**Hand-over after the visit to the tissue converter**

They need a four-axis palletizing robot arm with its own stand and a gripper. Two people per shift now stack packs by hand, and the lifting is making them ill. Their other lines will later hang their own multi-pack heads on the same arm, so it must carry far more than one pack.

**The work**
- Payload 180 kg at the tool flange, tool included; reach 3,255 mm from the swing axis.
- Swing ±160° at 140°/s. The tool turns a full turn each way at 400°/s.
- Packs weigh 20 kg and measure 420 × 400 × 500 mm tall. The film is loose on top, so hold them by the sides that are 420 mm apart, with a threefold grip at standstill.
- Pack centres lie 1.7 to 2.7 m from the swing axis. Pallet decks are 150 mm above the floor. A pack must pass over a finished stack of 2,150 mm.
- Packs stay level within 1°. Repeatability ±1 mm.
- Three shifts, indoors, paper dust.

**The site**
- Anchored foot within 1 m × 1 m. The slab takes 2,200 kg for robot, stand and gripper.
- Tool flange to ISO 9409-1-125-6-M10.
- 400 V three-phase, air at 6 bar. The controller is a separate cabinet and not ours to design.

**Safety**
- A power cut drops neither arm nor pack. If the air fails, the pack is held long enough to be set down.
- Swing and arm have end stops that survive an overrun at full speed and load.

**Business**
- 300 a year. Factory cost about €30,000 without the controller.
- We are machine builders with a machining and welding shop. We cannot grind gear teeth, and tooling for any one piece must stay under €20,000.

---

## Where the packs go sets the height

The gripper holds a pack's top 135 mm below the flange. The flange therefore works from 150 + 500 + 135 = 785 mm to 2,150 + 500 + 135 = 2,785 mm above the floor.

The reach is split into 255 (shoulder offset) + 1,250 (lower arm) + 1,500 (forearm) + 250 (wrist) = 3,255 mm. The elbow stands 260 above the lower arm's pin, and the flange hangs 240 below the wrist pivot. With the base bolted to the floor, the far top corner would need √(2,195² + 2,015²) = 2,980 mm from two links that span 2,750. A 1,000 mm pedestal puts the work at +1,015 and −985 mm about the links' reference height. The farthest corner is then 2,418 mm away.

## Staying level without a fifth axis

The lower arm and a rear link, both 1,250 long, keep an elbow bracket upright. The forearm and a slim rod, both 1,500 long, carry that attitude to the wrist.

A parallelogram loses its grip when its links line up with the offset between them. The rear link's offset is (−520, 230), so at +95° and −46° of the shoulder it is still 19° and 20° from that line. The links are then at least 184 mm apart. The rod's spacing falls to 112 mm with the forearm at +15°, which is its weak end.

| Question | Chosen | Rejected, and why |
|---|---|---|
| Elbow drive | On the upright bracket | In the turret: a crank and a drive rod beside the levelling linkage, extra castings and pivots against the cost aim |
| Balance | Two gas springs | Counterweight 0.6 m behind the shoulder: 4,600 / (9.81 × 0.6) = 780 kg, which breaks the 2,200 kg limit. None: 7,800 / 161 = 48 N·m from a 40 N·m motor |
| Swing drive | Two motors beside a hollow reducer | One on the axis blocks the cables; one beside it gives half the power |
| Forearm | Aluminium | Iron with the same walls is about 2.6 times as heavy, and the elbow has little torque to spare |

The price of the first choice is about 200 kg at the elbow, or 200 × 9.81 × 1.25 = 2.5 kN·m at the shoulder.

## What each axis must turn

Link masses are estimates. Because the bracket never tilts, the payload acts on the shoulder drive over 1.25 m and not over 3 m.

| Axis | Need | Drive, rated / peak | Motor at top speed |
|---|---|---|---|
| Swing | about 3,600 kg·m²; 0.7 s to full speed at peak | 4,900 / 12,250 N·m | 23.33 × 143 = 3,340 rpm |
| Shoulder | 552 kg × 9.81 × 1.25 = 6.8 kN·m, plus 1.0 for the links; springs leave about 3.2 | 4,900 / 12,250 | 20.8 × 161 = 3,350 |
| Elbow | 250 × 9.81 × 1.5 = 3.7, plus 0.6 for forearm and rod: 4.3 kN·m | 4,900 / 12,250 | 21.7 × 161 = 3,490 |
| Tool turn | 19 kg·m² for a 0.8 m square load; 0.3 s to full speed at rated torque | 490 / 1,460 | 66.7 × 61 = 4,070 |

The swing's rated torque at full speed takes 4,900 × 2.44 = 12 kW, hence two 6 kW motors. They are the same type as the shoulder's and the elbow's, so one motor type fills four places. Shoulder and elbow also share a reducer size. Both choices serve the cost aim.

The swing pinions stand opposite each other, so their tooth forces cancel on the centre wheel. Its teeth run at 18 m/s, which calls for oil and hardened, ground flanks. The grinding is bought out.

## Pivots that see the swing's jerk

The reducers' own bearings carry swing, shoulder and elbow. The pin between lower arm and bracket takes an estimated 8.6 kN·m at the swing's peak. Its taper rollers have load centres 90 mm apart: 8.6 / 0.09 = 96 kN, against a static rating of 163 kN. This pivot and the wrist's have one ground pin right through, drawn against a cap at each end by an M20 screw, so the pin ties the fork's ears together. The rear link's pivots run on flanged stubs.

The forearm's wall grows from 11 mm at the tip to 18 at the root, with rims inside its windows. I estimate 44 MPa at a swing start, against an endurance of 55.

## Holding a loose pack

Two flat jaws run on rails, each pushed by a 50 mm cylinder. A lever and two links keep them centred. They open to 534 mm, 57 mm clear on each side of the pack. At 5 bar a jaw presses with 980 N. With friction of 0.3 that holds 2 × 0.3 × 980 = 588 N, three times 196 N. The valve's spring shuts the jaws. A check valve traps the air, and a pressure switch warns the controller.

## Making 300 a year

The tooling limit excludes permanent moulds for links of this size, and welded links would cost labour every time. Sand castings give closed, tapered sections from affordable patterns. They ask for draft, core prints and raised bosses that are faced from few sides.

| Pieces | Material | Process |
|---|---|---|
| Base, turret drum and column, lower arm, rear link, elbow bracket | Ductile iron | Sand cast, milled, drilled |
| Forearm, levelling rod, wrist body | Aluminium A356, T6 from the foundry | Sand cast, milled |
| Cable tube, stub caps | Ductile iron | Cast, turned |
| Through pins, eye pins, stop pins | 42CrMo4 | Turned; through pins ground |
| Pinions, input gears, sun | 16MnCr5 | Turned, hobbed, case-hardened, ground |
| Swing wheel | 42CrMo4 | Laser cut, hobbed, induction-hardened, ground |
| Motor adapters, wrist gear case | Aluminium 6061-T6 | Turned |
| Pedestal | S235 | Cut, sawn, welded; top milled afterwards |
| Covers, guards, cable bracket | S235 | Laser cut, bent where needed |
| Gripper frame and bars; jaws | 6061-T6; 5052-H32 | Cut or sawn; jaws welded |

Bought: five braked servo motors, four cycloidal reducers, two gas springs, bearings, seals, rails, cylinders and valves.

## Twelve lines through a turning joint

Eleven cables and an air tube rise through a 106 mm bore on the swing axis. They hang free over about 0.66 m: 160 / 0.66 = 242°/m, against a cable rating of 360. They are laid untwisted at mid-range. Further on, they are clamped on both sides of every joint. Tool air and leads pass down a tube through the hollow wrist motor, fed by a rotary union with a slip ring, so a full turn twists nothing.

## Building it and getting back in

1. Fit the swing reducer and cable tube to the base on the bench; pin and bolt the base to the pedestal; add the centre gear.
2. Lower on the drum, then the column with the harness already clamped inside.
3. Add the shoulder reducer, lower arm and motors, then rear link, bracket, forearm, wrist and rod.
4. Hang the gas springs empty and charge them in place. Bleed them before removal.
5. Lay the harness, fill oil and grease, master the axes with gauge pins, fit the gripper.

A swing motor lifts out with its pinion and lower bearing. A hatch in the base reaches the connectors and encoder batteries.

## Verdicts

| Target | Verdict |
|---|---|
| 180 kg at 3,255 mm | Met on reach and rated torque with estimated masses; the 42 kg gripper leaves 138 kg |
| Swing ±160° at 140°/s; turn ±360° at 400°/s | Met; motors stay under 3,500 and 4,500 rpm |
| Pack area | Met; the four corners need −13° to +82° of the shoulder's −46° to +95°, and −88° to −1° of the forearm's −110° to +15°. At +15° a pack clears the stack by 376 mm at 2.7 m |
| Threefold grip | Not shown: 588 N is only just threefold, with a guessed friction of 0.3. To be tested on the film; if it is less, the jaws need a lining or larger cylinders |
| Level within 1° | To be tested; estimate 0.13°, rising to 0.5° at +15° |
| ±1 mm | To be tested |
| Foot; mass | Foot met: 900 mm square of 1,000. Mass not shown: 1,992 kg of 2,200 is partly estimated; the castings' masses must be worked out from the model |
| Tool flange; 400 V and 6 bar | Met: six M10 on 125 mm round an 80 mm pilot; 400 V motors; grip reckoned at 5 bar |
| Power or air loss | Brakes and valve spring close. The arm's brakes must each hold 4,400 / 161 = 27 N·m, which their maker has yet to confirm; the pack's holding time is to be tested |
| End stops | **Swing, shoulder and elbow missed** |
| Three shifts, dust | Pivots sealed; the drives' mean torque over a cycle has to be worked out, and life tested |
| €30,000; tooling under €20,000 a piece | Not costed; shared drives and sand castings serve both, but parts, labour and patterns must be priced before release |

The swing's buffers hold the drive's peak, 12,250 / 0.322 = 38 kN. A full-speed overrun brings 5.7 kJ from the payload alone, far too much for about 54 cm³ of polyurethane. The controller's safety-rated limit must stop the swing first. Before release, the fixed post must move onto a ring clamped round the base's neck, which slips under the lug's push until the whole turning mass stands, without that limit: 3,600 × 2.44² / 2 = 10.7 kJ, plus the drive's push. It must slip above the drive's 12.25 kN·m but below 12.25 × 163 / 96 = 20.8, where the elbow pin's bearings reach their rating; that grip is to be tested. Against the drive's peak, even 20.8 slips by 10.7 / (20.8 − 12.25) = 1.25 rad, or 72°, and twists the harness to (160 + 72) / 0.66 = 352°/m of its 360. A weaker grip slips further, so the harness needs a longer free length, still to be worked out. The ring changes the base and drum castings.

At the shoulder, 552 × (1.25 × 2.18)² / 2 = 2,050 J meets one sleeve of about 31 cm³, again far too much. Block buffers must replace the sleeved pins before release. Full reach needs +90° of the +95°, and at +99° the gas springs run out of stroke, so the buffers have 9° at most in which to stop the arm; their size and room have to be worked out for that, with the drive's push included. At the elbow, 250 × (1.5 × 2.27)² / 2 = 1,450 J squeezes a buffer to half its length, by 35 mm at a radius of 212. Meanwhile the drive's push adds up to 12,250 × 35 / 212 = 2,020 J, which is too much for it. Larger buffers, with lugs and a tail to match, must be worked out before release. None of these changes is in the model yet: it still has the swing's fixed post, the shoulder's sleeved pins and the elbow's small buffers.

Other trade-offs:
- At full reach and swing speed the pack pulls with about 435 N, so the grip margin falls to 1.35. So the programme must turn one jaw to the pack's outer side before the swing is up to speed. That jaw takes the outward 20 × 2.44² × 3.255 = 388 N; friction keeps the weight and, in a 0.7 s start, a side pull of 20 × 3.255 × 2.44 / 0.7 = 227 N, together 300 N: 588 / 300 = 1.96. The outer jaw then presses with 980 + 388 / 2 = 1,174 N; frame and jaws have to be checked for that, and the pack for crushing.
- A jaw stands about 71 mm out beside the pack's top, and 71 + 57 = 128 mm once open. About 200 mm out, the cylinders' hoses hang some 75 mm below that top. The pallet pattern must leave room for both; the buyer has yet to say whether it does. If not, the jaws must become slimmer and the hoses run higher.
- With a bare flange and gas warmed by a fast stroke, the springs may load the shoulder with 4,400 N·m, close to its rating. Their charge must be set from torques measured warm, both bare and laden.

design.py (build123d, millimetres) builds the pieces and their assembly, and ends with product, the parts list, where each made piece names the folder of its shop programs. Its other words: bodies: what moves as one, the first standing still; joins: how the copies of a body hold; joints: a tree, each at 0 in the pose drawn; loops: pins that close a linkage; couples: gears, screws, belts and cables; springs: their two ends; cables: drawn only; order: each copy with the way it comes from, and how far; show: about six seconds of the product at work; stands: false if it is held, hung or bolted down; mounted: what a wall, door or bench holds; yearly: how many are made in a year; spec: the ratings, loads, sizes and flows of such a product; turn: leaves its place by turning; drives: what moves each axis; tools: tool points with their payload; tolerances: datums, sizes and fits that matter, by piece. Part 1 of 6:

FILE: design.py
"""Four-axis palletizing robot, 180 kg at 3,255 mm, on its pedestal and with a plate clamp.

The lower arm and the bowed rear link form a parallelogram that keeps the elbow bracket upright.
The bracket carries the elbow drive; the forearm and the rod form a second parallelogram that keeps the wrist level.
Links are drawn with x along them and z along their pins, toward the robot's right side.
"""

import math
from bisect import bisect
from contextlib import contextmanager
from functools import cache
from itertools import accumulate
from typing import NamedTuple

from build123d import *


# ---------------------------------------------------------------- axes and links
PEDESTAL_H = 1000
SHOULDER = (255, 750)  # from the swing axis and the base's underside
ARM_L, FOREARM_L = 1250, 1500
ELBOW_RISE = 260  # the elbow axis above the lower arm's pin
REAR_OFFSET = (-520, 230)  # the rear link's pins from the lower arm's
HORN = (390, 220)  # the rod's pins from the forearm's
WRIST_OUT, WRIST_DROP = 250, 240
LINK_OFFSET = 35  # the linkage's middle plane, right of the swing axis
SPRING_FOOT, SPRING_HEAD = (-232, 814), (513, 149)  # on the column, and on the rear link
SPRING_Z = 165  # a gas spring on each side
ROD_Z = 118  # the rod passes outside the caps of the wrist's and the elbow's pin, so that the elbow ends on its buffers

# The pose, and the controller's ranges. It also keeps shoulder + elbow above -55, so that the forearm never folds against the
# lower arm; the joints list each range by itself
SWING_AT, SHOULDER_AT, ELBOW_AT, GRIPPER_AT = 65, 56, -42, 33
SWING_RANGE, SHOULDER_RANGE, ELBOW_RANGE, TURN_RANGE = (-160, 160), (-46, 95), (-110, 15), (-360, 360)
# Mastering: a gauge pin passes through two reamed holes, one on each side of a joint, with swing and wrist at 0 and the arms at these angles
SHOULDER_MASTER, ELBOW_MASTER, GAUGE_D, WRIST_GAUGE_D = -30, -60, 10, 6

# ---------------------------------------------------------------- shop sizes
DRAFT, STOCK, LEAD_IN, DRILLED = 2, 3, 1, 16  # holes under DRILLED are left as the drill makes them
EDGE_BREAK = 0.5  # the chamfer on cut edges that a hand meets
PITCH = {3: 0.5, 4: 0.7, 5: 0.8, 6: 1, 8: 1.25, 10: 1.5, 12: 1.75, 16: 2, 20: 2.5}
CLEARANCE = {3: 3.4, 4: 4.5, 5: 5.5, 6: 6.6, 8: 9, 10: 11, 12: 13.5, 16: 17.5, 20: 22}
HEAD = {3: 5.5, 4: 7, 5: 8.5, 6: 10, 8: 13, 10: 16, 12: 18, 16: 24, 20: 30}  # ISO 4762
SOCKET = {3: 2.5, 4: 3, 5: 4, 6: 5, 8: 6, 10: 8, 12: 10, 16: 14, 20: 17}
COUNTERBORE = {4: 8, 5: 10, 6: 11, 8: 15, 10: 18, 12: 20, 16: 26, 20: 40}
SLIP, TIGHT = 0.04, 0.04  # off a spigot's diameter; off a bearing's seat (half of it for the small bearings)
WIDE_SLIP = 0.1  # off a turned spigot of more than 100; seats are H7, and the spigots of bought reducers and motors h7


def polar(radius, angle, centre=(0, 0)):
    return (centre[0] + radius * math.cos(math.radians(angle)), centre[1] + radius * math.sin(math.radians(angle)))


def plus(a, b):
    return (a[0] + b[0], a[1] + b[1])


def ring(pcd, count, start=0, centre=(0, 0)):
    return [polar(pcd / 2, start + 360 * k / count, centre) for k in range(count)]


def grid(xs, ys):
    return [(x, y) for x in xs for y in ys]


def level(z, side=1, centre=(0, 0)):
    """A face square to z that looks up (side 1) or down (-1); x stays x."""
    return Plane((*centre, z), x_dir=(1, 0, 0), z_dir=(0, 0, side))


def seen(spots, side):
    """Spots given from above, as they lie on a face that looks to that side."""
    return [(x, y * side) for x, y in spots]


# ---------------------------------------------------------------- machined features
class Cut(NamedTuple):
    """What is machined from one face. kind: drill, tap, ream, seat (a fitting bore), recess, spot (a spot face), face or rim (the chamfer round a faced boss)."""

    kind: str
    face: Plane  # its z points out of the metal
    d: float | tuple  # (length, width) of a faced pad
    depth: float = 0
    spots: tuple | list = ((0, 0),)
    sink: tuple = ()  # a counterbore: diameter, depth
    rough: float = 0  # the diameter of the hole that is there already
    through: bool = False
    over: float = STOCK + 2  # how high the metal may stand above the face
    point: float = 0.36  # the slope of a blind hole's floor: 0.36 from a drill of 140 degrees, 0.59 from one of 118


def clear(face, size, depth, spots, sink=0):
    """Through holes for screws of that size, with counterbores of that depth."""
    return Cut("drill", face, CLEARANCE[size], depth, spots, (COUNTERBORE[size], sink) if sink else (), through=True)


def tooling(z0, z1, spots):
    """Holes by which a large piece is screwed to the machine's table"""
    if z1 - z0 > 70:
        return [Cut("drill", level(z, side), 6.8, (z1 - z0) / 2 + 1, seen(spots, side), through=True) for z, side in ((z1, 1), (z0, -1))]
    return [Cut("drill", level(z1), 6.8, z1 - z0, spots, through=True)]


def boss_rim(face, radius, rise, draft=DRAFT, spots=((0, 0),)):
    """Breaks the edge that facing leaves on a cast boss, which rises so far from where it has that radius."""
    return Cut("rim", face, round(2 * (radius - rise * math.tan(math.radians(draft))), 1), EDGE_BREAK, spots)


def tap_drill(cut):
    """Diameter and depth of the hole under a thread."""
    return round((cut.d - PITCH[cut.d]) * 20) / 20, cut.depth + (0 if cut.through else 3 * PITCH[cut.d])


def spun(points):
    """The solid that a closed profile of (radius, z) sweeps about z."""
    return Solid.revolve(Face(Wire.make_polygon([(r, 0, z) for r, z in points])), 360, Axis.Z)


def cutter(cut):
    """The room that one cut leaves, about the origin of its face."""
    over = cut.over
    if isinstance(cut.d, tuple):
        return Solid.extrude(Face.make_rect(*cut.d), (0, 0, over))
    r = cut.d / 2
    if cut.kind == "face":
        return Solid.make_cylinder(r, over)
    if cut.kind == "rim":
        return spun([(r - cut.depth - 0.3, 0.3), (r + 0.3, -cut.depth - 0.3), (r + 0.3, 0.3)])
    if cut.kind == "seat":
        return spun([(0, 0), (r + LEAD_IN, 0), (r, -LEAD_IN), (r, -cut.depth), (0, -cut.depth)])
    mouth = [(0, over), (cut.sink[0] / 2, over), (cut.sink[0] / 2, -cut.sink[1]), (r, -cut.sink[1])] if cut.sink else [(0, over * (cut.kind == "spot")), (r, over * (cut.kind == "spot"))]
    if cut.through or cut.kind in ("recess", "spot"):
        return spun([*mouth, (r, -cut.depth), (0, -cut.depth)])
    if cut.kind == "tap":
        core, deep = tap_drill(cut)
        return spun([*mouth, (r, -cut.depth), (core / 2, -cut.depth), (core / 2, -deep), (0, -deep - 0.18 * core)])
    return spun([*mouth, (r, -cut.depth), (0, -cut.depth - cut.point * r)])


def machine(*cuts):
    """Takes the cuts off the part that is being built."""
    for cut in cuts:
        room = cutter(cut)
        add([room.moved(cut.face.location * Pos(*spot)) for spot in cut.spots], mode=Mode.SUBTRACT, clean=False)


def threads(*cuts):
    """The tapped holes among the cuts, as a bought unit lists them."""
    ends = lambda cut, spot, z: [round(v, 3) for v in cut.face.from_local_coords((*spot, z))]
    return [{"male": False, "d": c.d, "pitch": PITCH[c.d], "from": ends(c, s, 0), "to": ends(c, s, -c.depth)} for c in cuts if c.kind == "tap" for s in c.spots]


# ---------------------------------------------------------------- turned shapes
def stepped(start, steps, inside=False, edge=0.5):
    """(radius, z) along diameters that follow each other from z = start: steps are (diameter, z of its end); outer corners are chamfered."""
    sign, points, z = (1 if inside else -1), [], start
    for k, (d, end) in enumerate(steps):
        proud = [(not 0 <= j < len(steps) or (steps[j][0] - d) * sign > 2 * edge) and not (inside and d < DRILLED) for j in (k - 1, k + 1)]
        r = d / 2
        points += [(r + sign * edge, z), (r, z + edge)] if proud[0] else [(r, z)]
        points += [(r, end - edge), (r + sign * edge, end)] if proud[1] else [(r, end)]
        z = end
    return points


class Turned(NamedTuple):
    """A round piece along z: where it starts, and its diameters outside and inside, each with the z at which it ends."""

    start: float
    outer: list
    inner: list = ()
    edge: float = 0.5

    def outside(self):
        return stepped(self.start, self.outer, edge=self.edge)

    def inside(self):
        return stepped(self.start, self.inner, True, self.edge) if self.inner else [(0, self.start), (0, self.outer[-1][1])]


def half_section(points):
    """A closed profile of (radius, z), ready to revolve."""
    return Face(Wire.make_polygon([(r, 0, z) for r, z in points]))


def profile(shape):
    return half_section(shape.outside() + shape.inside()[::-1])


def ring_groove(d, cord, middle):
    """Steps of a spigot, up to the end of the groove in which an O-ring is squeezed by a fifth."""
    return [(d, middle - 0.7 * cord), (d - 1.6 * cord, middle + 0.7 * cord)]


def involute(module, teeth, backlash=0.1):
    """A spur gear's outline, 20 degrees, with a tooth on +x."""
    pitch, base = module * teeth / 2, module * teeth / 2 * math.cos(math.radians(20))
    tip, root = pitch + module, pitch - 1.25 * module
    roll = lambda r: math.tan(a := math.acos(min(base / r, 1))) - a
    half = lambda r: math.degrees((math.pi * module / 2 - backlash) / (2 * pitch) + roll(pitch) - roll(r))
    foot, edges = max(base, root), []
    flare = math.degrees(0.07 * module / root) * (foot > root)
    for k in range(teeth):
        at = lambda r, side, turn=0: polar(r, 360 * (k + turn) / teeth + side * (half(r) + flare * (r == root)))
        radii = (foot, (foot + tip) / 2, tip)
        edges += [Edge.make_three_point_arc(*(at(r, side) for r in radii)) for side in (-1, 1)]
        edges += [Edge.make_line(at(tip, -1), at(tip, 1)), Edge.make_line(at(root, 1), at(root, -1, 1))]
        if foot > root:
            edges += [Edge.make_line(at(root, side), at(foot, side)) for side in (-1, 1)]
    return Face(Wire(edges))


# ---------------------------------------------------------------- cast shapes
def about(centre, radius):
    """In an outline: the edge runs round this centre. Other entries are corners, (x, y, radius)."""
    return (*centre, radius, "round")


def normals(circles):
    """For each straight of an anticlockwise outline, the angle of its outward normal."""
    pairs = zip(circles, circles[1:] + circles[:1])
    return [math.atan2(b[1] - a[1], b[0] - a[0]) - math.acos((a[2] - b[2]) / math.dist(a[:2], b[:2])) for a, b in pairs]


def contour(outline, z=0, inset=0):
    """An anticlockwise outline of straights and arcs at height z, drawn in by inset."""
    ways = normals([(x, y, r if rest else 0) for x, y, r, *rest in outline])
    edges, ends = [], []
    for (x, y, r, *rest), before, after in zip(outline, ways[-1:] + ways, ways):
        turn = (after - before) % math.tau if rest else (after - before + math.pi) % math.tau - math.pi
        if not rest:
            r = math.copysign(r, turn)
            x, y = polar(-r / math.cos(turn / 2), math.degrees(before + turn / 2), (x, y))
        arc = [(*polar(r - inset, math.degrees(before + turn * f), (x, y)), z) for f in (0, 0.5, 1)]
        edges.append(Edge.make_three_point_arc(*arc))
        ends.append(arc)
    lines = [Edge.make_line(a[2], b[0]) for a, b in zip(ends, ends[1:] + ends[:1])]
    return Wire([edge for pair in zip(edges, lines) for edge in pair])


def oblong(x0, x1, y0, y1, r):
    return [(x0, y0, r), (x1, y0, r), (x1, y1, r), (x0, y1, r)]


def slab(outline, z0, z1, edges=(0, 0), parting=0, draft=DRAFT):
    """A cast block from z0 to z1: the outline at the parting, drafted away from it, its lower and upper edge rounded."""
    wide = min(max(parting, z0), z1)
    block = Solid.make_loft([contour(outline, z, abs(z - wide) * math.tan(math.radians(draft))) for z in sorted({z0, wide, z1})], ruled=True)
    for z, r in zip((z0, z1), edges):
        if r:
            block = block.fillet(r, block.edges().filter_by_position(Axis.Z, z - 0.01, z + 0.01).filter_by(lambda e: abs(e.start_point().Z - z) < 0.01))
    return block


def boss(centre, radius, z0, z1, edges=(0, 0), parting=0, draft=DRAFT):
    """The same, round."""
    wide = min(max(parting, z0), z1)
    side = [(radius - abs(z - wide) * math.tan(math.radians(draft)), z) for z in sorted({z0, wide, z1})]
    face = half_section([(0, z0), *side, (0, z1)])
    for (r, z), edge in zip((side[0], side[-1]), edges):
        if edge:
            face = face.fillet_2d(edge, [face.vertices().sort_by_distance((r, 0, z))[0]])
    return Solid.revolve(face, 360, Axis.Z).moved(Pos(*centre))


def flank(outline, k, along, z=0, parting=0, draft=DRAFT):
    """A face on a slab's drafted side: on the straight that follows the outline's entry k, so far along it and at height z; x runs along it."""
    x, y, r, *rest = outline[k]
    angle = math.degrees(normals([(x, y, r if rest else 0) for x, y, r, *rest in outline])[k])
    lean = math.radians(draft) * ((z > parting) - (z < parting))
    spot = polar(along, angle + 90, polar(r * bool(rest) - (z - parting) * math.tan(lean), angle, (x, y)))
    return Plane((*spot, z), x_dir=(*polar(1, angle + 90), 0), z_dir=(*polar(math.cos(lean), angle), math.sin(lean)))


def radial(centre, radius, angle, z=0):
    """A face on the rim of a boss; x runs along the boss."""
    return Plane((*polar(radius, angle, centre), z), (0, 0, 1), (*polar(1, angle), 0))


def lifting_thread(face, spots=((0, 0),)):
    """For the M12 eyebolts, of 340 kg each, by which a casting is hoisted"""
    return Cut("tap", face, 12, 21, spots)


def beam_section(x, y0, y1, z0, z1, full):
    """A beam's outline across x, widest at z = 0 and drafted from there. full: 2 is an ellipse, 6 nearly square."""
    y, half, edges = (y0 + y1) / 2, (y1 - y0) / 2, []
    for high in (z1, z0):
        lean = math.tan(math.radians(2 * DRAFT)) * abs(high)
        turns = [k * math.pi / 400 for k in range(401)]
        rise = [abs(math.sin(t)) ** (2 / full) if 0 < k < 400 else 0 for k, t in enumerate(turns)]
        fine = [Vector(x, y + (half - lean * r) * math.copysign(abs(math.cos(t)) ** (2 / full), math.cos(t)), high * r) for t, r in zip(turns, rise)]
        run = [0, *accumulate((b - a).length for a, b in zip(fine, fine[1:]))]
        spots = [(bisect(run, s := run[-1] * k / 16) - 1, s) for k in range(1, 16)]
        points = [fine[0], *(fine[i] + (fine[i + 1] - fine[i]) * ((s - run[i]) / (run[i + 1] - run[i])) for i, s in spots), fine[-1]]
        ways = [Vector(0, -lean, way * high).normalized() * (run[-1] / 16) for way in (1, -1)]
        edges.append(Edge.make_spline(points, ways, parameters=list(range(17)), scale=False))
    return Wire(edges)


def row_at(rows, x):
    """The row (x, y0, y1, z0, z1) at x, on curves that pass through the given rows and never overshoot them."""
    rates = [[(v - u) / (b[0] - a[0]) for u, v in zip(a, b)] for a, b in zip(rows, rows[1:])]
    slopes = [rates[0], *([2 * p * q / (p + q) if p * q > 0 else 0 for p, q in zip(a, b)] for a, b in zip(rates, rates[1:])), rates[-1]]
    k = min(bisect([r[0] for r in rows], x), len(rows) - 1) - 1
    h = rows[k + 1][0] - rows[k][0]
    t = (x - rows[k][0]) / h
    return [(1 + 2 * t) * (1 - t) ** 2 * a + t * (1 - t) ** 2 * h * p + t * t * (3 - 2 * t) * b + t * t * (t - 1) * h * q for a, b, p, q in zip(rows[k], rows[k + 1], slopes[k], slopes[k + 1])]


def beam(rows, full, wall=0, span=None, count=16):
    """A smooth beam along x through the rows; with a wall and a span, the room inside it."""
    first, last = span or (rows[0][0], rows[-1][0])
    even = [row_at(rows, first + (last - first) * k / (count - 1)) for k in range(count)]
    return Solid.make_loft([beam_section(x, y0 + wall, y1 - wall, z0 + wall, z1 - wall, full) for x, y0, y1, z0, z1 in even])


# ---------------------------------------------------------------- servo motors
class Motor(NamedTuple):
    """An AC servo with brake and absolute encoder. The flange is at z = 0, the shaft points to -z."""

    side: float
    flange: float
    length: float
    cap: tuple  # the encoder's cap: diameter, height
    spigot: float
    pcd: float
    screw: int
    shaft: tuple  # diameter, length
    key: tuple  # DIN 6885: width, height, length, depth in the shaft
    hollow: float = 0  # the bore of a hollow shaft

    def spots(self):
        return ring(self.pcd, 4, 45)


ARM_MOTOR = Motor(180, 18, 215, (92, 45), 114.3, 200, 12, (32, 45), (10, 8, 22, 5))
WRIST_MOTOR = Motor(110, 12, 150, (58, 26), 95, 125, 8, (40, 35), (8, 7, 14, 4), 26)
SPIGOT_L, KEY_START, END_SCREW = 8, -11, 6
MOTOR_CORD, MOTOR_RING_Z, CASE_CORD = 2, -4.2, 3  # O-rings
POWER_SOCKET, WRIST_SOCKET, SIGNAL_SOCKET, SENSOR_SOCKET, SOCKET_L = 40, 23, 17, 8, 10
PLUG_L = {POWER_SOCKET: 56, WRIST_SOCKET: 36, SIGNAL_SOCKET: 36, SENSOR_SOCKET: 26}
PLUG_NAMES = {POWER_SOCKET: "Power plug", WRIST_SOCKET: "Wrist power plug", SIGNAL_SOCKET: "Signal plug", SENSOR_SOCKET: "Sensor plug"}
BOX_LID_T, BOX_SCREW_HEAD = 3, (7, 2)  # the lids of an arm motor's boxes


def motor_rooms(m):
    """The radius of the stator's bore, and the heights at which rotor and brake begin and end"""
    return 0.3 * m.side, (m.flange + 12, 0.66 * m.length), (0.72 * m.length, 0.92 * m.length)


def shaft_threads(m):
    return [] if m.hollow else [Cut("tap", level(-m.shaft[1], -1), END_SCREW, 16)]


def motor_sockets(m):
    """Where the keyed sockets for power with brake, and for the encoder, stand; each with its thread's diameter."""
    if m is ARM_MOTOR:
        return [(Plane((2 - m.side / 2, 0, 105), (0, 1, 0), (-1, 0, 0)), POWER_SOCKET), (Plane((50, -100, 150), (0, 1, 0), (1, 0, 0)), SIGNAL_SOCKET)]
    return [(level(m.length, centre=(0, y)), d) for y, d in ((-43, SIGNAL_SOCKET), (43, WRIST_SOCKET))]


def guard_threads(m):
    return [Cut("tap", Plane((2 - m.side / 2, 0, 55), (0, 1, 0), (-1, 0, 0)), 5, 10, [(-28, 0), (28, 0)])] if m is ARM_MOTOR else []


def union_threads(m):
    """In the cap of a hollow motor, for a rotary union."""
    return [Cut("tap", level(m.length + m.cap[1]), 3, 5, ring(43, 4, 45))] if m.hollow else []


def plug(d):
    """A round plug that screws onto a socket of that diameter."""
    r, nut, length = d / 2, min(2, d / 8), PLUG_L[d]
    with BuildPart() as p:
        revolve(half_section([(r, 0), (r + nut, 0), (r + nut, 16), (r, 18), (r, length - 6), (0.65 * r, length), (0, length), (0, SOCKET_L), (r, SOCKET_L)]), Axis.Z)
    return p.part


def motor_housing(m):
    half, (bore, core, brake) = m.side / 2, motor_rooms(m)
    with BuildPart() as p:
        with BuildSketch() as plate:
            Rectangle(m.side, m.side)
            chamfer(plate.vertices(), 0.08 * m.side)
        extrude(amount=m.flange)
        with BuildSketch(Plane.XY.offset(m.flange)):
            Rectangle(m.side - 4, m.side - 4)
            with Locations(*[(math.copysign(half, x), math.copysign(half, y)) for x, y in m.spots()]):
                notch = m.side - m.pcd * math.sqrt(0.5) + HEAD[m.screw] + 6
                RectangleRounded(notch, notch, 0.6 * HEAD[m.screw], mode=Mode.SUBTRACT)
        extrude(amount=m.length - m.flange)
        chamfer(p.faces().sort_by(Axis.Z)[-1].edges(), 2)
        add(boss((0, 0), m.cap[0] / 2, m.length, m.length + m.cap[1], (0, 2 if m.hollow else 6), draft=5))
        # the boxes for the power and brake leads, and for the encoder's
        for low, high, wide, out in ((0.14, 0.55, 0.8, 0.14), (0.59, 1, 0.72, 0.12)) if m is ARM_MOTOR else ((0.3, 0.9, 0.5, 0.04),):
            across, along, middle, lid = 0.62 * m.side * wide / 0.8, m.length * (high - low), m.length * (low + high) / 2, half + out * m.side
            with BuildSketch(Plane.XZ.offset(half - 34 * m.side / 180)):
                with Locations((0, middle)):
                    RectangleRounded(across, along, 5)
            extrude(amount=(34 / 180 + out) * m.side - BOX_LID_T, taper=2)
            with BuildSketch(Plane.XZ.offset(lid - BOX_LID_T)):
                with Locations((0, middle)):
                    RectangleRounded(across - 1, along - 1, 5)
            extrude(amount=BOX_LID_T)
            with BuildSketch(Plane.XZ.offset(lid)):
                with Locations(*grid((8 - across / 2, across / 2 - 8), (middle + 8 - along / 2, middle + along / 2 - 8))):
                    Circle(BOX_SCREW_HEAD[0] / 2)
            extrude(amount=BOX_SCREW_HEAD[1])
        revolve(profile(Turned(-SPIGOT_L, [*ring_groove(m.spigot - SLIP, MOTOR_CORD, MOTOR_RING_Z), (m.spigot - SLIP, 0)], edge=0.3)), Axis.Z)
        rooms = [(m.shaft[0] / 2 + 0.05, -SPIGOT_L, core[0] - 4), (bore, core[0] - 4, core[1] + 4), (m.shaft[0] / 2 + 0.05, core[1] + 4, brake[0]), (1.1 * bore, brake[0], brake[1]), (m.shaft[0] / 2 + 1, brake[1], m.length), (0.36 * m.cap[0], m.length, m.length + m.cap[1] - 5)]
        rooms += [(m.hollow / 2 - 0.5, m.length, m.length + m.cap[1])] if m.hollow else []
        add([Solid.make_cylinder(r, high - low, level(low)) for r, low, high in rooms], mode=Mode.SUBTRACT)
        machine(clear(level(m.flange), m.screw, m.flange, m.spots()), *guard_threads(m), *union_threads(m))
        add([Solid.make_cylinder(d / 2, SOCKET_L + 3, face.offset(-3)) for face, d in motor_sockets(m)])
    return p.part


def motor_rotor(m):
    (d, out), (bore, core, _) = m.shaft, motor_rooms(m)
    with BuildPart() as p:
        revolve(profile(Turned(-out, [(d - 0.02, core[0]), (2 * bore - 2, core[1]), (d - 0.02, m.length - 2), (m.hollow + 10, m.length + 14)], [(m.hollow, m.length + 14)] if m.hollow else ())), Axis.Z)
        with Locations((d / 2, 0, KEY_START - m.key[2] / 2)):
            Box(2 * m.key[3], m.key[0], m.key[2], mode=Mode.SUBTRACT)
        machine(*shaft_threads(m))
    return p.part


def motor_brake(m):
    bore, _, (low, high) = motor_rooms(m)
    return washer(2.2 * bore, m.shaft[0] + 1, high - low, low)


def motor_encoder(m):
    return washer(0.7 * m.cap[0], m.hollow + 10.2, 0.6 * m.cap[1], m.length)


def motor_key(m):
    with BuildPart() as p:
        with Locations((m.shaft[0] / 2 - m.key[3] + m.key[1] / 2, 0, KEY_START - m.key[2] / 2)):
            Box(m.key[1], m.key[0] + 0.02, m.key[2])
    return p.part


def o_ring(inside, cord, z=0):
    with BuildPart() as p:
        with Locations((0, 0, z)):
            Torus((inside + cord) / 2, cord / 2)
    return p.part


def spigot_ring(d, cord, z):
    """The O-ring in the groove of a spigot."""
    return o_ring(d - 1.6 * cord, cord, z)


def washer(outer, inner, thick, z=0):
    with BuildPart() as p:
        with BuildSketch(Plane.XY.offset(z)):
            Circle(outer / 2)
            Circle(inner / 2, mode=Mode.SUBTRACT)
        extrude(amount=thick)
    return p.part


# ---------------------------------------------------------------- two-stage cycloidal reducers
class Reducer(NamedTuple):
    """The output face is at z = 0 and the planets at the top. A sun turns three cranks, whose two discs roll on the case's pins."""

    flange_d: float
    body_d: float
    height: float
    flange: tuple  # from, to
    case_screw: int
    case_spots: list
    carrier_d: float
    out_screw: int
    out_spots: list
    hollow: float
    module: float
    sun: int
    planet: int
    pins: int
    throw: float
    cam_d: float
    dowels: list  # the hole in the output face by which a link is clocked, if there is one
    outlet: tuple  # for used grease or oil, in the output face: thread, spot

    def ratio(self):
        return 1 + self.pins * self.planet / self.sun

    def cranks(self):
        return ring(self.module * (self.sun + self.planet), 3)

    def layers(self):
        """The heights at which the discs begin, meet and end, the carrier ends, and the planets begin."""
        return [round(self.height * f) for f in (0.29, 0.42, 0.55, 0.82, 0.87)]

    def seal_width(self):
        return min(12, self.layers()[0] - round(0.14 * self.height) - 8)

    def ring_z(self):
        """Where the O-ring on the case's spigot lies."""
        return self.flange[1] + 8

    def pin_ring(self):
        """The radius on which the pins stand, and their own."""
        return self.carrier_d / 2 + 2, round(self.carrier_d / self.pins * 0.6, 1)


MOTOR_ANGLE = 97  # the two swing motors stand opposite each other
SWING = Reducer(570, 520, 182, (110, 155), 12, [polar(272.5, side + 37.5 + 15 * k) for side in (MOTOR_ANGLE, MOTOR_ANGLE + 180) for k in range(8)], 440, 16, ring(390, 18, 10), 140, 2.5, 72, 36, 58, 2.2, 76, [polar(195, 0)], (12, polar(172, 60)))
ARM_DRIVE = Reducer(325, 284, 137, (62, 102), 12, ring(304, 16, 11.25), 244, 16, [polar(105, side + 22.5 * k) for side in (-56.25, 123.75) for k in range(6)], 40, 1.5, 18, 72, 40, 1.6, 46, [polar(105, 90)], (6, polar(45, 180)))
WRIST_DRIVE = Reducer(189, 160, 80, (24, 46), 8, ring(175, 12, 15), 130, 8, ring(108, 12, 15), 36, 1.25, 36, 36, 60, 0.65, 26, [], (6, polar(32, 60)))
OUT_THREAD = 1.75  # depth of the output's threads, in diameters
DOWEL, PLUG_HEAD = (12, 28), {6: 10, 12: 17}
# The output's pilot centres a link, and one diamond pin clocks it. The pin's narrow lands let its two holes lie 0.1 apart along the radius;
# each is held to a zone of 0.05 from its pilot, in the link by the jig and in the reducer by its order
DOWEL_LAND, DOWEL_PRESS, DOWEL_ZONE = 3, 0.03, 0.05
DIAMOND_D, DIAMOND_ROOM = 16, DOWEL[1] / 2 + 0.3  # the head is wider than the shank, so it is caught between its seat and the floor of a blind hole
WRIST_GAUGE = [polar(87, 0)]


def carrier_threads(r):
    return Cut("tap", level(0, -1), r.out_screw, OUT_THREAD * r.out_screw, seen(r.out_spots, -1))


def outlet_thread(r):
    """It opens into the room of the discs, at the far end from the inlet."""
    return Cut("tap", level(0, -1), r.outlet[0], r.layers()[0], seen([r.outlet[1]], -1), through=True)


def outlet_way(r, back, wall):
    """The hole by which the outlet's plug is reached, through the wall that is screwed to the output."""
    return Cut("drill", back, PLUG_HEAD[r.outlet[0]] + 2, wall, seen([r.outlet[1]], -1), through=True)


def case_holes(r):
    low, high = r.flange
    return Cut("tap", level(high), r.case_screw, high - low, r.case_spots, through=True) if r is SWING else clear(level(high), r.case_screw, high - low, r.case_spots)


def reducer_case(r):
    (low, _, high, top, _), (on, pin) = r.layers(), r.pin_ring()
    seat, top = r.body_d - 0.3 * (r.body_d - r.carrier_d), max(top, r.flange[1] + 16)
    with BuildPart() as p:
        revolve(profile(Turned(8, [(r.body_d - SLIP, r.flange[0]), (r.flange_d, r.flange[1]), *ring_groove(r.body_d - SLIP, CASE_CORD, r.ring_z()), (r.body_d - SLIP, top)], [(seat, low), (2 * on, high), (seat, top)])), Axis.Z)
        with BuildSketch(Plane.XY.offset(low + 1)):
            with PolarLocations(on, r.pins):
                Circle(pin)
        extrude(amount=high - low - 2)
        machine(case_holes(r))
        if r is WRIST_DRIVE:
            machine(Cut("ream", level(r.flange[0], -1), WRIST_GAUGE_D, 12, WRIST_GAUGE))
    return p.part


def reducer_bearing(r):
    """One of the two angular-contact main bearings."""
    return washer(r.body_d - 0.3 * (r.body_d - r.carrier_d), r.carrier_d + 0.04, round(0.14 * r.height))


def reducer_seal(r):
    return lip_seal(r.carrier_d - SLIP, r.body_d - 0.3 * (r.body_d - r.carrier_d), r.seal_width())


def reducer_carrier(r):
    low, _, high, top, _ = r.layers()
    with BuildPart() as p:
        revolve(half_section([(0, 0), (r.carrier_d / 2 - 1, 0), (r.carrier_d / 2 - SLIP / 2, 1), (r.carrier_d / 2 - SLIP / 2, top), (0, top)]), Axis.Z)
        add(Solid.make_cylinder(r.carrier_d, high - low + 1, level(low - 0.5)), mode=Mode.SUBTRACT)
        with BuildSketch(Plane.XY.offset(low - 0.5)):
            with Locations(*[(-x, -y) for x, y in r.cranks()]):
                Circle(r.cam_d / 2 - r.throw - 1)
        extrude(amount=high - low + 1)
        add([Solid.make_cylinder(0.3 * r.cam_d, r.height, level(low / 3, centre=c)) for c in r.cranks()], mode=Mode.SUBTRACT)
        add(Solid.make_cylinder(r.hollow / 2, r.height, level(low / 3 if r is ARM_DRIVE else 0)), mode=Mode.SUBTRACT)
        machine(carrier_threads(r), outlet_thread(r))
        if r.dowels:
            machine(Cut("ream", level(0, -1), DIAMOND_D, DIAMOND_ROOM, seen(r.dowels, -1)))
    return p.part


def reducer_crank(r):
    low, mid, high, _, teeth = r.layers()
    with BuildPart() as p:
        add(Solid.make_cylinder(0.3 * r.cam_d - 0.03, teeth - low / 3 - 0.1, level(low / 3 + 0.1)))
        add([Solid.make_cylinder(r.cam_d / 2, z1 - z0, level(z0, centre=(way * r.throw, 0))) for z0, z1, way in ((low, mid - 0.6, 1), (mid + 0.6, high, -1))])
        extrude(involute(r.module, r.planet).moved(Pos(0, 0, teeth)), r.height - teeth, dir=(0, 0, 1))
    return p.part


def reducer_disc(r):
    (low, mid, high, *_), (on, pin) = r.layers(), r.pin_ring()
    rim, steps = [], 12
    for k in range(steps * (r.pins - 1)):
        t = 360 * k / (steps * (r.pins - 1))
        path, out = Vector(polar(on, t)) - Vector(polar(r.throw, r.pins * t)), Vector(polar(on, t)) - Vector(polar(r.throw * r.pins, r.pins * t))
        rim.append(path - out.normalized() * (pin + 0.25))
    rim.append(rim[0])
    with BuildPart() as p:
        with BuildSketch():
            add(Face(Wire([Edge.make_three_point_arc(*rim[k : k + 5 : 2]) for k in range(0, len(rim) - 1, 4)])))
            with PolarLocations(r.cranks()[0][0], 6):
                Circle(r.cam_d / 2 + 0.05, mode=Mode.SUBTRACT)
            Circle(r.hollow / 2 + r.throw, mode=Mode.SUBTRACT)
        extrude(amount=min(mid - low, high - mid) - 0.4)
    return p.part


# ---------------------------------------------------------------- input gears
ARM_DRIVE_L, WRIST_DRIVE_L = 202, 132  # from a reducer's output face to its motor's flange
GEAR_LOCK = (END_SCREW, 8)
GEAR_SEAL = (24, 35, 7)  # in the wrist's hollow gear, on the tube that turns with the flange


class InputGear(NamedTuple):
    """A gear that is keyed to a motor's shaft, and held by a long screw in its end or, on a hollow shaft, by a set screw; z = 0 is the motor's flange."""

    motor: Motor
    module: float
    teeth: int
    face: tuple  # the teeth: from, to
    blank: Turned

    def keyway(self):
        """Width, reach from the axis, and where it ends."""
        width, height, length, sunk = self.motor.key
        return width + 0.05, self.motor.shaft[0] / 2 - sunk + height + 0.3, KEY_START - length - 0.5

    def set_threads(self):
        hub, shaft = self.blank.outer[-1][0] / 2, self.motor.shaft[0] / 2
        return [Cut("tap", Plane((-hub, 0, -24), (0, 1, 0), (-1, 0, 0)), END_SCREW, hub - shaft + 1, through=True)] if self.motor.hollow else []


def sun_gear(drive, motor, length, hub):
    low, high, (d, out) = drive.layers()[4] - length - 1, drive.height - length + 1, motor.shaft
    outer = [(drive.module * (drive.sun + 2), high), (drive.module * (drive.sun - 2.5) - 1, -out - 5), (hub, -SPIGOT_L - 2)]
    way = [(GEAR_SEAL[1], low + GEAR_SEAL[2]), (motor.hollow, -out)] if motor.hollow else [(CLEARANCE[END_SCREW], -out)]
    return InputGear(motor, drive.module, drive.sun, (low, high), Turned(low, outer, [*way, (d, -SPIGOT_L - 2)]))


ARM_SUN = sun_gear(ARM_DRIVE, ARM_MOTOR, ARM_DRIVE_L, 52)
WRIST_SUN = sun_gear(WRIST_DRIVE, WRIST_MOTOR, WRIST_DRIVE_L, 58)
SWING_MODULE, PINION_TEETH, WHEEL_TEETH = 4, 26, 124
SWING_CENTRES = SWING_MODULE * (PINION_TEETH + WHEEL_TEETH) / 2
SWING_PINION = InputGear(ARM_MOTOR, SWING_MODULE, PINION_TEETH, (-167, -133), Turned(-190, [(30.01, -174), (40, -167), (SWING_MODULE * (PINION_TEETH + 2), -133), (52, -10)], [(14, -65), (CLEARANCE[END_SCREW], -45), (32, -10)]))


def cut_teeth(module, teeth, low, high):
    """Cuts the gaps of a gear out of the part that is being built."""
    gaps = Face(Wire.make_circle(module * (teeth / 2 + 2))).cut(involute(module, teeth))
    extrude(gaps.moved(Pos(0, 0, low)), high - low, dir=(0, 0, 1), mode=Mode.SUBTRACT)


def input_gear(g):
    width, reach, end = g.keyway()
    with BuildPart() as p:
        revolve(profile(g.blank), Axis.Z)
        cut_teeth(g.module, g.teeth, *g.face)
        with Locations((0, 0, end)):
            Box(reach, width, -end, align=(Align.MIN, Align.CENTER, Align.MIN), mode=Mode.SUBTRACT)
        machine(*g.set_threads())
    return p.part


def make_arm_input_gear():
    return input_gear(ARM_SUN)


def make_wrist_input_gear():
    return input_gear(WRIST_SUN)


def make_swing_pinion():
    return input_gear(SWING_PINION)


# ---------------------------------------------------------------- pivots
BOSS_HALF, EAR_GAP, EAR_T, CAP_T, EAR_R = 48, 3, 35, 14, 78
FORK_HALF = BOSS_HALF + EAR_GAP + EAR_T
EAR_PAD_R, EAR_DRAFT = EAR_R - 1, 1.1  # the boss that is faced for a cap


class Pivot(NamedTuple):
    """A boss with two taper roller bearings, back to back, between the ears of a fork; a cap closes each ear, and the shim on it sets the preload."""

    cap_d: float
    spigot: float
    bearing: tuple  # bore, outside, width
    seal: tuple  # the same
    screw: int
    pcd: float
    recess: float
    shim: float  # its outside; DIN 988
    half: float = BOSS_HALF  # of the boss
    ear: float = EAR_T

    def fork(self):
        """From the middle to an ear's outer face."""
        return self.half + EAR_GAP + self.ear

    def cone(self):
        """Where the back of a cone lies, from that face."""
        return -(self.ear + EAR_GAP + self.seal[2] + 1)

    def spots(self, centre=(0, 0)):
        return ring(self.pcd, 12, 15, centre)

    def depth(self):
        """From the boss's face to the bearing's shoulder."""
        return self.seal[2] + 1 + self.bearing[2]


# The rear link carries no tilting moment to speak of, and its two pivots run on flanged stub axles
PIVOT = Pivot(150, 100, (55, 90, 23), (70, 90, 10), 8, 126, 78, 68)
REAR_PIVOT = Pivot(220, 135, (80, 125, 29), (100, 125, 12), 10, 186, 78, 100)
RECESS_DEPTH, NIPPLE_BOSS, NIPPLE, STUB_FLOOR, SHIM_T = 24, (30, 8), 6, -24, 1
NIPPLE_TOP = CAP_T - RECESS_DEPTH + NIPPLE_BOSS[1]


def cap_blank(v):
    cone, spigot = v.cone(), v.spigot - (WIDE_SLIP if v.spigot > 100 else SLIP)
    return Turned(cone - v.bearing[2], [(v.bearing[0] - 0.01, cone + SHIM_T), (v.seal[0], 1 - v.ear), (spigot, 0), (v.cap_d, CAP_T)], edge=1)


def pivot_shim(v):
    return washer(v.shim, v.bearing[0], SHIM_T, v.cone())


def grease_chamber(v):
    """Cast into the stub."""
    end = cap_blank(v).start - STOCK - 1
    return boss((0, 0), 0.3 * v.bearing[0], end, STUB_FLOOR, (0, 6), end, 3)


def cap_cuts(v):
    top = NIPPLE_TOP
    return [
        Cut("recess", level(CAP_T), v.recess, CAP_T - top),
        cap_screws(v),
        Cut("drill", level(top), 5, top - STUB_FLOOR, through=True),
        Cut("tap", level(top), NIPPLE, 10),
    ]


def pivot_cap(v):
    with BuildPart() as p:
        revolve(profile(cap_blank(v)), Axis.Z)
        add(washer(v.recess, NIPPLE_BOSS[0], NIPPLE_BOSS[1], CAP_T - RECESS_DEPTH), mode=Mode.SUBTRACT)
        add(grease_chamber(v), mode=Mode.SUBTRACT)
        machine(*cap_cuts(v))
    return p.part


def make_pivot_cap():
    return pivot_cap(PIVOT)


def make_rear_pivot_cap():
    return pivot_cap(REAR_PIVOT)


# Elbow and wrist take the payload's tilting moment, and each has one pin right through. It slides into the cones (h6) and into a sleeve of each cap,
# and a screw draws each cap hard onto its end. So the bearings' thrust closes through the pin, and the pin ties the ears. Its threads also draw it out.
# The elbow sees 8,600 N m at the swing's peak torque: 96 kN on bearings whose load centres lie 90 apart, against a static rating of 163,
# and 110 MPa at the roots of the ears.
ELBOW_PIVOT = PIVOT._replace(cap_d=148, bearing=(75, 115, 25), seal=(95, 115, 8), shim=95, half=54, ear=29)
WRIST_PIVOT = PIVOT._replace(half=80)
TIE_SCREW, TIE_RECESS, TIE_FLOOR, PIN_SLIP = (20, 45), 18, 13, 0.02
TIE_SEAT = CAP_T - TIE_RECESS
TIE_HOLE = clear(level(TIE_SEAT), TIE_SCREW[0], TIE_FLOOR, [(0, 0)])


def pin_blank(v):
    end = v.fork() + TIE_SEAT - TIE_FLOOR
    return Turned(-end, [(v.bearing[0] - PIN_SLIP, end)], edge=1)


def pin_threads(v):
    return [Cut("tap", level(side * pin_blank(v).start, -side), TIE_SCREW[0], 37) for side in (1, -1)]


def pin_cap_blank(v):
    bores = [(v.bearing[0], TIE_SEAT - TIE_FLOOR), (TIE_HOLE.d, TIE_SEAT), (v.recess, CAP_T)]
    return Turned(v.cone() + SHIM_T, cap_blank(v).outer[1:], bores, 1)


def cap_screws(v):
    return clear(level(CAP_T), v.screw, CAP_T, v.spots(), 8)


def make_elbow_pin():
    return turned_piece(pin_blank(ELBOW_PIVOT), pin_threads(ELBOW_PIVOT))


def make_wrist_pin():
    return turned_piece(pin_blank(WRIST_PIVOT), pin_threads(WRIST_PIVOT))


def make_elbow_pin_cap():
    return turned_piece(pin_cap_blank(ELBOW_PIVOT), [cap_screws(ELBOW_PIVOT)])


def make_wrist_pin_cap():
    return turned_piece(pin_cap_blank(WRIST_PIVOT), [cap_screws(WRIST_PIVOT)])


def ear_cuts(v, centre, side, pad=2 * EAR_R + 30):
    """The outer face of an ear, with the cap's seat and threads."""
    face = level(side * v.fork(), side, centre)
    return [Cut("face", face, pad), Cut("seat", face, v.spigot, v.ear + 1, rough=v.spigot - 12, through=True), Cut("tap", face, v.screw, 2 * v.screw + 2, v.spots())]


def boss_cuts(v, centre, side, pad=2 * EAR_R + 10, middle=0):
    """One face of a boss, with the seat for bearing and seal."""
    face = level(middle + side * v.half, side, centre)
    return [Cut("face", face, pad), Cut("seat", face, v.bearing[1] - TIGHT, v.depth(), rough=v.bearing[1] - 14)]


# Grease goes in between a pivot's two bearings, by the stubs or through the boss. It passes the rollers, and leaves by a relief valve
# in front of each seal, which opens at 0.3 bar
def grease_way(face, wall, spots=((0, 0),)):
    return [Cut("drill", face, 3, wall, spots, through=True), Cut("tap", face, NIPPLE, 8, spots)]


def relief_ports(v, centre, radius, angle, middle=0):
    z = v.half - v.seal[2] - 2
    return grease_way(radial(centre, radius, angle, middle), radius - v.bearing[1] / 2 + 1, [(-z, 0), (z, 0)])


def inlet_port(v, centre, radius, angle, middle=0):
    return grease_way(radial(centre, radius, angle, middle), radius - v.bearing[1] / 2 + 8)


def taper_ring(v, outer):
    """The cup or the cone of a taper roller bearing; z = 0 lies on the boss's shoulder."""
    bore, outside, width = v.bearing
    small, large = (0.45 * outside + 0.55 * bore) / 2, (0.8 * outside + 0.2 * bore) / 2
    cup = [(small + 0.05, 0), (outside / 2, 0), (outside / 2, width - 3), (large + 0.05, width - 3)]
    cone = [(bore / 2, 0.5), (small + 0.1, 0.5), (large, width - 3), (v.seal[0] / 2 + 2, width), (bore / 2, width)]
    with BuildPart() as p:
        revolve(half_section(cup if outer else cone), Axis.Z)
    return p.part


def lip_seal(bore, outside, width):
    """DIN 3760, with its open side at z = 0; the free lip is smaller than the shaft."""
    r, lip, big = bore / 2, bore / 2 - min(0.011 * bore, 0.14 * width), outside / 2
    with BuildPart() as p:
        revolve(half_section([(big - 2, 0), (big, 0), (big, width), (r + 1, width), (lip, 3), (lip, 1), (r + 2.5, 1), (r + 3.5, width - 2), (big - 2, width - 2)]), Axis.Z)
    return p.part


def ball_ring(bore, outside, width, outer):
    """One ring of a radial bearing, standing on z = 0; the inner one carries the balls or rollers."""
    split, track = (0.45 * outside + 0.55 * bore) / 2, (outside - bore) / 10
    gap = 0.04 if outer else 0
    middle = [(split + gap, 0), (split + gap, 0.3 * width), (split + track + gap, 0.5 * width), (split + gap, 0.7 * width), (split + gap, width)]
    edge = (outside if outer else bore) / 2
    with BuildPart() as p:
        revolve(half_section([*middle, (edge, width), (edge, 0)]), Axis.Z)
    return p.part


# The rod and the gas springs hang on six stub pins of one kind; z = 0 is the face of the boss that holds a pin.
EYE_BEARING = (35, 62, 20)
EYE_SHANK, EYE_COLLAR, EYE_CAP, EYE_CORE = (40, 36), (44, 9), (72, 12), 33
EYE_SCREW, EYE_SPOTS = 6, [(-9, 0), (9, 0)]
EYE_MID = EYE_COLLAR[1] + EYE_BEARING[2] / 2
EYE_END = EYE_COLLAR[1] + EYE_BEARING[2]
EYE_PRESS, EYE_LOCK, EYE_GROOVE = 0.05, (8, 16), (36, -14)  # the pin's oversize; the set screw that keeps it in; its groove's diameter and middle
EYE_PIN = Turned(2 - EYE_SHANK[1], [(EYE_SHANK[0] + EYE_PRESS, EYE_GROOVE[1] - 4.5), (EYE_GROOVE[0], EYE_GROOVE[1] + 4.5), (EYE_SHANK[0] + EYE_PRESS, 0), (EYE_COLLAR[0], EYE_COLLAR[1]), (EYE_BEARING[0] + 0.01, EYE_END - 0.3)])
EYE_PIN_CUTS = [Cut("tap", level(EYE_END - 0.3), EYE_SCREW, 14, EYE_SPOTS)]
EYE_COVER = Turned(0, [(EYE_COLLAR[0], 8), (EYE_CAP[0], EYE_CAP[1])])
EYE_COVER_CUTS = [clear(level(EYE_CAP[1]), EYE_SCREW, EYE_CAP[1], EYE_SPOTS, EYE_SCREW + 1)]


def turned_piece(blank, cuts=()):
    with BuildPart() as p:
        revolve(profile(blank), Axis.Z)
        machine(*cuts)
    return p.part


def make_eye_pin():
    return turned_piece(EYE_PIN, EYE_PIN_CUTS)


def make_eye_cap():
    return turned_piece(EYE_COVER, EYE_COVER_CUTS)


def eye_cuts(centre, z, side=1, pad=100):
    """The face and the seat into which a stub pin is pressed."""
    face = level(side * z, side, centre)
    return [Cut("face", face, pad), Cut("seat", face, *EYE_SHANK, rough=EYE_CORE - 4)]


def eye_lock(centre, z, angle, radius, side=1):
    """The thread for a pin's set screw, from that radius of its boss"""
    face = radial(centre, radius, angle, side * (z + EYE_GROOVE[1]))
    return Cut("tap", face, EYE_LOCK[0], radius - EYE_SHANK[0] / 2 + 1, through=True)

def eye_core(centre, z0, z1):
    """The core through a pin's boss, with its prints; in a long boss it swells between the seats."""
    r, seat = EYE_CORE / 2, EYE_SHANK[1] + 8
    swell = [(r, z0 + seat), (r + 9, z0 + seat + 12), (r + 9, z1 - seat - 12), (r, z1 - seat)] if z1 - z0 > 4 * seat else []
    return spun([(0, z0 - 30), (r - 2, z0 - 30), (r, z0), *swell, (r, z1), (r - 2, z1 + 30), (0, z1 + 30)]).moved(Pos(*centre))


def motor_cuts(m, face, wall, pad, rough):
    """The face, spigot bore and threads that take a motor."""
    return [Cut("face", face, pad), Cut("seat", face, m.spigot, wall, rough=rough, through=True), Cut("tap", face, m.screw, 20, m.spots())]


def port_cuts(face, wall=40, spots=((30, -112),)):
    """The grease's way in; if no more is said, beside an arm motor."""
    return [Cut("drill", face, 5, wall, spots, through=True), Cut("tap", face, NIPPLE, 10, spots)]


def case_cuts(r, face, rough):
    """The bore and threads that take a reducer's case; face is where its flange lies."""
    return [Cut("seat", face, r.body_d, r.height - r.flange[1] + 4, rough=rough), Cut("tap", face, r.case_screw, 2 * r.case_screw, r.case_spots)]


def output_cuts(r, face, wall):
    """The pilot for a reducer's output, which lies on that face; the screws through the wall behind it; the dowel; the way to the outlet."""
    back = Plane(face.origin - face.z_dir * wall, face.x_dir, -face.z_dir)
    return [Cut("seat", face.offset(6), r.carrier_d, 6), clear(back, r.out_screw, wall, seen(r.out_spots, -1), 2), Cut("ream", face, DOWEL[0], DOWEL[1] / 2, r.dowels), outlet_way(r, back, wall)]


# The shoulder ends on sleeved pins, which meet milled seats just past the controller's range, before any two links meet
STOP_SHANK, STOP_OUT, STOP_SLEEVE, STOP_PAD_R, STOP_MARGIN = (40, 50), 44, (50, 40), 34, 0.2
SLEEVE_BORE = STOP_SHANK[0] - 1  # stretched over the pin
STOP_PIN = Turned(-STOP_SHANK[1], [(STOP_SHANK[0] + EYE_PRESS, STOP_SLEEVE[1]), (STOP_SLEEVE[0] - 6, STOP_OUT)], edge=1)


def make_stop_pin():
    return turned_piece(STOP_PIN)


def stop_cuts(face, spots):
    """The faces and the seats into which stop pins are pressed."""
    return [Cut("face", face, 2 * STOP_PAD_R + 4, spots=spots), Cut("seat", face, *STOP_SHANK, spots)]


def stop_seats(radius, low, high, centre=(0, 0)):
    """Where a pin stands at each end: low and high are its angles at the ends of the range."""
    return [polar(radius, low - STOP_MARGIN, centre), polar(radius, high + STOP_MARGIN, centre)]


# ---------------------------------------------------------------- cable clamps
CLAMP, CLAMP_WAY, CLAMP_SCREW, CLAMP_SPOTS = (71, 30, 29), 40, 6, [(-26, 0), (26, 0)]  # DIN 3015-1, group 5; one half: length, width, height
BAR_T, BAR_W, BAR_FIX = 6, 30, (-88, -62)  # the bar that carries a clamp, and its screws from the clamp's middle
BAR_SPOTS = [(x, 0) for x in BAR_FIX]
CLAMP_SCREWS = clear(level(CLAMP[2]), CLAMP_SCREW, CLAMP[2], CLAMP_SPOTS, 14)
BAR_THREADS = Cut("tap", level(BAR_T), CLAMP_SCREW, BAR_T, CLAMP_SPOTS, through=True)


def clamp_half():
    """z = 0 is the split."""
    with BuildPart() as p:
        with BuildSketch():
            RectangleRounded(*CLAMP[:2], 3)
        extrude(amount=CLAMP[2])
        Cylinder(CLAMP_WAY / 2, CLAMP[1], rotation=(90, 0, 0), mode=Mode.SUBTRACT)
        machine(CLAMP_SCREWS)
    return p.part


# Each cable has its lane through the harness, and its slit hole in the rubber insert that a clamp squeezes
POWER_D, WRIST_POWER_D, SIGNAL_D, VALVE_LEAD_D, SENSOR_LEAD_D, AIR_TUBE_D, HOSE_D = 14, 11, 8, 6, 4, 10, 8
AIR_LANE, VALVE_LANE, WRIST_SIGNAL_LANE, WRIST_POWER_LANE, ELBOW_POWER_LANE, ELBOW_SIGNAL_LANE = (11.5, 3), (12, -7), (4, -12), (-7, -9), (-8.5, 6), (3.5, 11.5)
LANES = {AIR_LANE: AIR_TUBE_D, VALVE_LANE: VALVE_LEAD_D, WRIST_SIGNAL_LANE: SIGNAL_D, WRIST_POWER_LANE: WRIST_POWER_D, ELBOW_POWER_LANE: POWER_D, ELBOW_SIGNAL_LANE: SIGNAL_D}
POWER_LANES, SIGNAL_LANES = ring(20, 3, 90), ring(30, 3, 30)  # of the three motors on the turret
MOTOR_LANES = dict.fromkeys(POWER_LANES, POWER_D) | dict.fromkeys(SIGNAL_LANES, SIGNAL_D)
INSERT_D, INSERT_T, INSERT_SLIT = CLAMP_WAY + 2, 12, 1


def cable_insert(lanes):
    with BuildPart() as p:
        with BuildSketch():
            Circle(INSERT_D / 2)
            for (x, y), d in lanes.items():
                with Locations((x, y)):
                    Circle(d / 2, mode=Mode.SUBTRACT)
                    Rectangle(INSERT_D, INSERT_SLIT, math.degrees(math.atan2(y, x)), (Align.MIN, Align.CENTER), Mode.SUBTRACT)
        extrude(amount=INSERT_T)
    return p.part


def make_cable_insert():
    return cable_insert(LANES)


def make_motor_cable_insert():
    return cable_insert(MOTOR_LANES)


def clamp_threads(face):
    """For a clamp that stands on a casting."""
    return Cut("tap", face, CLAMP_SCREW, 13, CLAMP_SPOTS)


def clamp_pad(face, deep, draft=DRAFT, stock=STOCK):
    """The cast pad under such a clamp."""
    return slab(oblong(-39, 39, -19, 19, 8), -deep, stock, (0, 2), stock, -draft).moved(face.location)


def blind_grommet(d, deep):
    """A rubber plug for a hole of that diameter; z = 0 is the wall's face."""
    with BuildPart() as p:
        revolve(half_section([(0, 0), (d / 2 - 2, 0), (d / 2 - 2, -deep), (d / 2 + 0.5, -deep), (d / 2 + 0.5, 0), (d / 2 + 5, 0), (d / 2 + 4, 3), (0, 3)]), Axis.Z)
    return p.part


def grommet(d, deep, long=0, wall=2.5):
    """The rubber lining of a hole of that diameter, or of a slot that is so much longer; z = 0 is the wall's face."""
    with BuildPart() as p:
        for across, height, mode in ((d + 4 * wall, 3, Mode.ADD), (d + 0.4 * wall, -deep, Mode.ADD), (d - 2 * wall, 3, Mode.SUBTRACT), (d - 2 * wall, -deep, Mode.SUBTRACT)):
            with BuildSketch():
                if long:
                    SlotCenterToCenter(long, across)
                else:
                    Circle(across / 2)
            extrude(amount=height, mode=mode)
        fillet(p.faces().sort_by(Axis.Z)[-1].edges(), 0.8 * wall)
    return p.part


def make_clamp_bar():
    with BuildPart() as p:
        with BuildSketch():
            with Locations(((BAR_FIX[0] - 12 + CLAMP[0] / 2 + 2) / 2, 0)):
                RectangleRounded(CLAMP[0] / 2 + 14 - BAR_FIX[0], BAR_W, 4)
            with Locations(*BAR_SPOTS):
                Circle(CLEARANCE[CLAMP_SCREW] / 2, mode=Mode.SUBTRACT)
        extrude(amount=BAR_T)
        machine(BAR_THREADS)
    return p.part


def clamp_face(centre, z, angle):
    """Where a clamp's bar lies: the clamp's middle, with x along the bar."""
    return Plane((*centre, z), x_dir=(*polar(1, angle), 0), z_dir=(0, 0, 1))


def bar_pad(face, foot):
    """The cast pad under a bar, from the height foot."""
    a, b = (tuple(face.from_local_coords((x, 0, 0)))[:2] for x in BAR_FIX)
    return slab([about(a, 19), about(b, 19)], foot, face.origin.Z + STOCK, (0, 2), foot)


def bar_cuts(face):
    return [Cut("face", face, 70, spots=[(sum(BAR_FIX) / 2, 0)]), Cut("tap", face, CLAMP_SCREW, 14, BAR_SPOTS)]


# ---------------------------------------------------------------- base (x to its front, z = 0 underneath)
BASE_HALF, BASE_FLAT, BASE_PARTING, BASE_PLATE = 410, 225, 12, 35
BASE_R, BASE_SHOULDER, NECK_R, NECK_TOP = (360, 335), 200, 295, 274
BASE_FLOOR, BASE_FLOOR_T, BASE_WALL = 170, 30, 16
BOX_BACK, BOX_HALF, BOX_TOP, SIDE_HALF = -600, 190, 255, 178
STOP_HALF, STOP_R, STOP_Z, STOP_FOOT, SWING_BUFFER = 37, 348, 250, BASE_PLATE - 5, (44, 46, 35)
STOP_POST = oblong(270, STOP_R, -STOP_HALF, STOP_HALF, 8)
BASE_BOLTS = [tuple(Vector(405, y).rotate(Axis.Z, a))[:2] for a in (45, 135, 225, 315) for y in (-85, 85)]
BACK_FACE = Plane((BOX_BACK, 0, 130), x_dir=(0, -1, 0), z_dir=(-1, 0, 0))
PANEL, PANEL_T, PANEL_WINDOW, PANEL_SPOTS = (340, 200), 6, (280, 150), grid((-155, 0, 155), (-88, 88))
PANEL_THREADS = Cut("tap", BACK_FACE, 6, 12, PANEL_SPOTS)
TUBE_FOOT, TUBE_SPOTS = 190, ring(166, 6)
BASE_PIN, BASE_PIN_SPOTS = (16, 40), ring(810, 2, 45)  # a round and a flattened pin locate the base
BASE_PIN_PLAY = 0.1  # off the flattened pin's head, for the scatter in the holes' distance
SWING_GAUGE_Z = 263
# A hatch in the connector box's left side carries the encoders' cells, and gives a hand the connectors' backs. The harness's two clamps stand
# on the wall opposite, with their screws toward it. It is bedded on sealant
HATCH, HATCH_T, HATCH_WINDOW, HATCH_SPOTS = (168, 168), 3, (138, 136), grid((-76, 76), (-76, 76))
HATCH_PAD, HATCH_X, HATCH_Z = oblong(-588, -404, BOX_HALF - 16, BOX_HALF + 6, 5), -496, 108
HATCH_FACE = flank(HATCH_PAD, 2, HATCH_PAD[2][0] - HATCH_X, HATCH_Z, BASE_PARTING, 1.1)
HATCH_THREADS = Cut("tap", HATCH_FACE, 5, 11, HATCH_SPOTS)
BASE_CLAMPS = [Plane((-442, -160, HATCH_Z + side * 36), x_dir=(0, 0, 1), z_dir=(0, 1, 0)) for side in (-1, 1)]
# The whole robot is hoisted, folded and with its brakes shut, on a spreader and four M20 eyebolts of 1,200 kg each, which then come out
LIFTING_SPOTS = [tuple(Vector(420, 42).rotate(Axis.Z, a))[:2] for a in (45, 135, 225, 315)]
LIFTING_CUTS = [Cut("spot", level(BASE_PLATE), 42, 2, LIFTING_SPOTS), Cut("tap", level(BASE_PLATE - 2), 20, BASE_PLATE - 2, LIFTING_SPOTS, through=True)]
# The cover under the base shuts the connector box; it is bedded on sealant, and has a plugged hole under the oil drain
FLOOR_T, FLOOR_R, FLOOR_ARM, FLOOR_REACH, DRAIN_HOLE = 3, 358, 182, 384, 60
FLOOR_SPOTS = grid([372], (-160, 0, 160)) + grid((-160, 0, 160), (372, -401)) + grid((-490, -390), (-182, 182)) + grid([-590], (-130, 0, 130))
FLOOR_THREADS = Cut("tap", level(BASE_PARTING, -1), 5, 11, seen(FLOOR_SPOTS, -1))
TUBE_THREADS = Cut("tap", level(BASE_FLOOR - BASE_FLOOR_T, -1), 8, 18, TUBE_SPOTS)
BOND_THREAD = Cut("tap", level(BASE_FLOOR - BASE_FLOOR_T, -1, polar(105, 135)), 6, 10)  # the base's own earth
BOLT_CUTS = [Cut("spot", level(BASE_PLATE), COUNTERBORE[20], 2, BASE_BOLTS), clear(level(BASE_PLATE - 2), 20, BASE_PLATE - 2, BASE_BOLTS)]
BASE_OUTPUT = output_cuts(SWING, level(BASE_FLOOR), BASE_FLOOR_T)
# The swing's buffers and lug hold the drive's peak torque (38 kN, 91 MPa in the lug), but not a laden overrun at full speed:
# the controller's safety-rated limit brakes the axis before them
STOP_FACES = [flank(STOP_POST, k, abs(322 - STOP_POST[k][0]), STOP_Z, STOP_FOOT, 1.1) for k in (2, 0)]
BASE_TOOLING = tooling(BASE_PARTING, BASE_PLATE, grid((-392, 392), (-200, 200)) + grid((-200, 200), (-392, 392)))
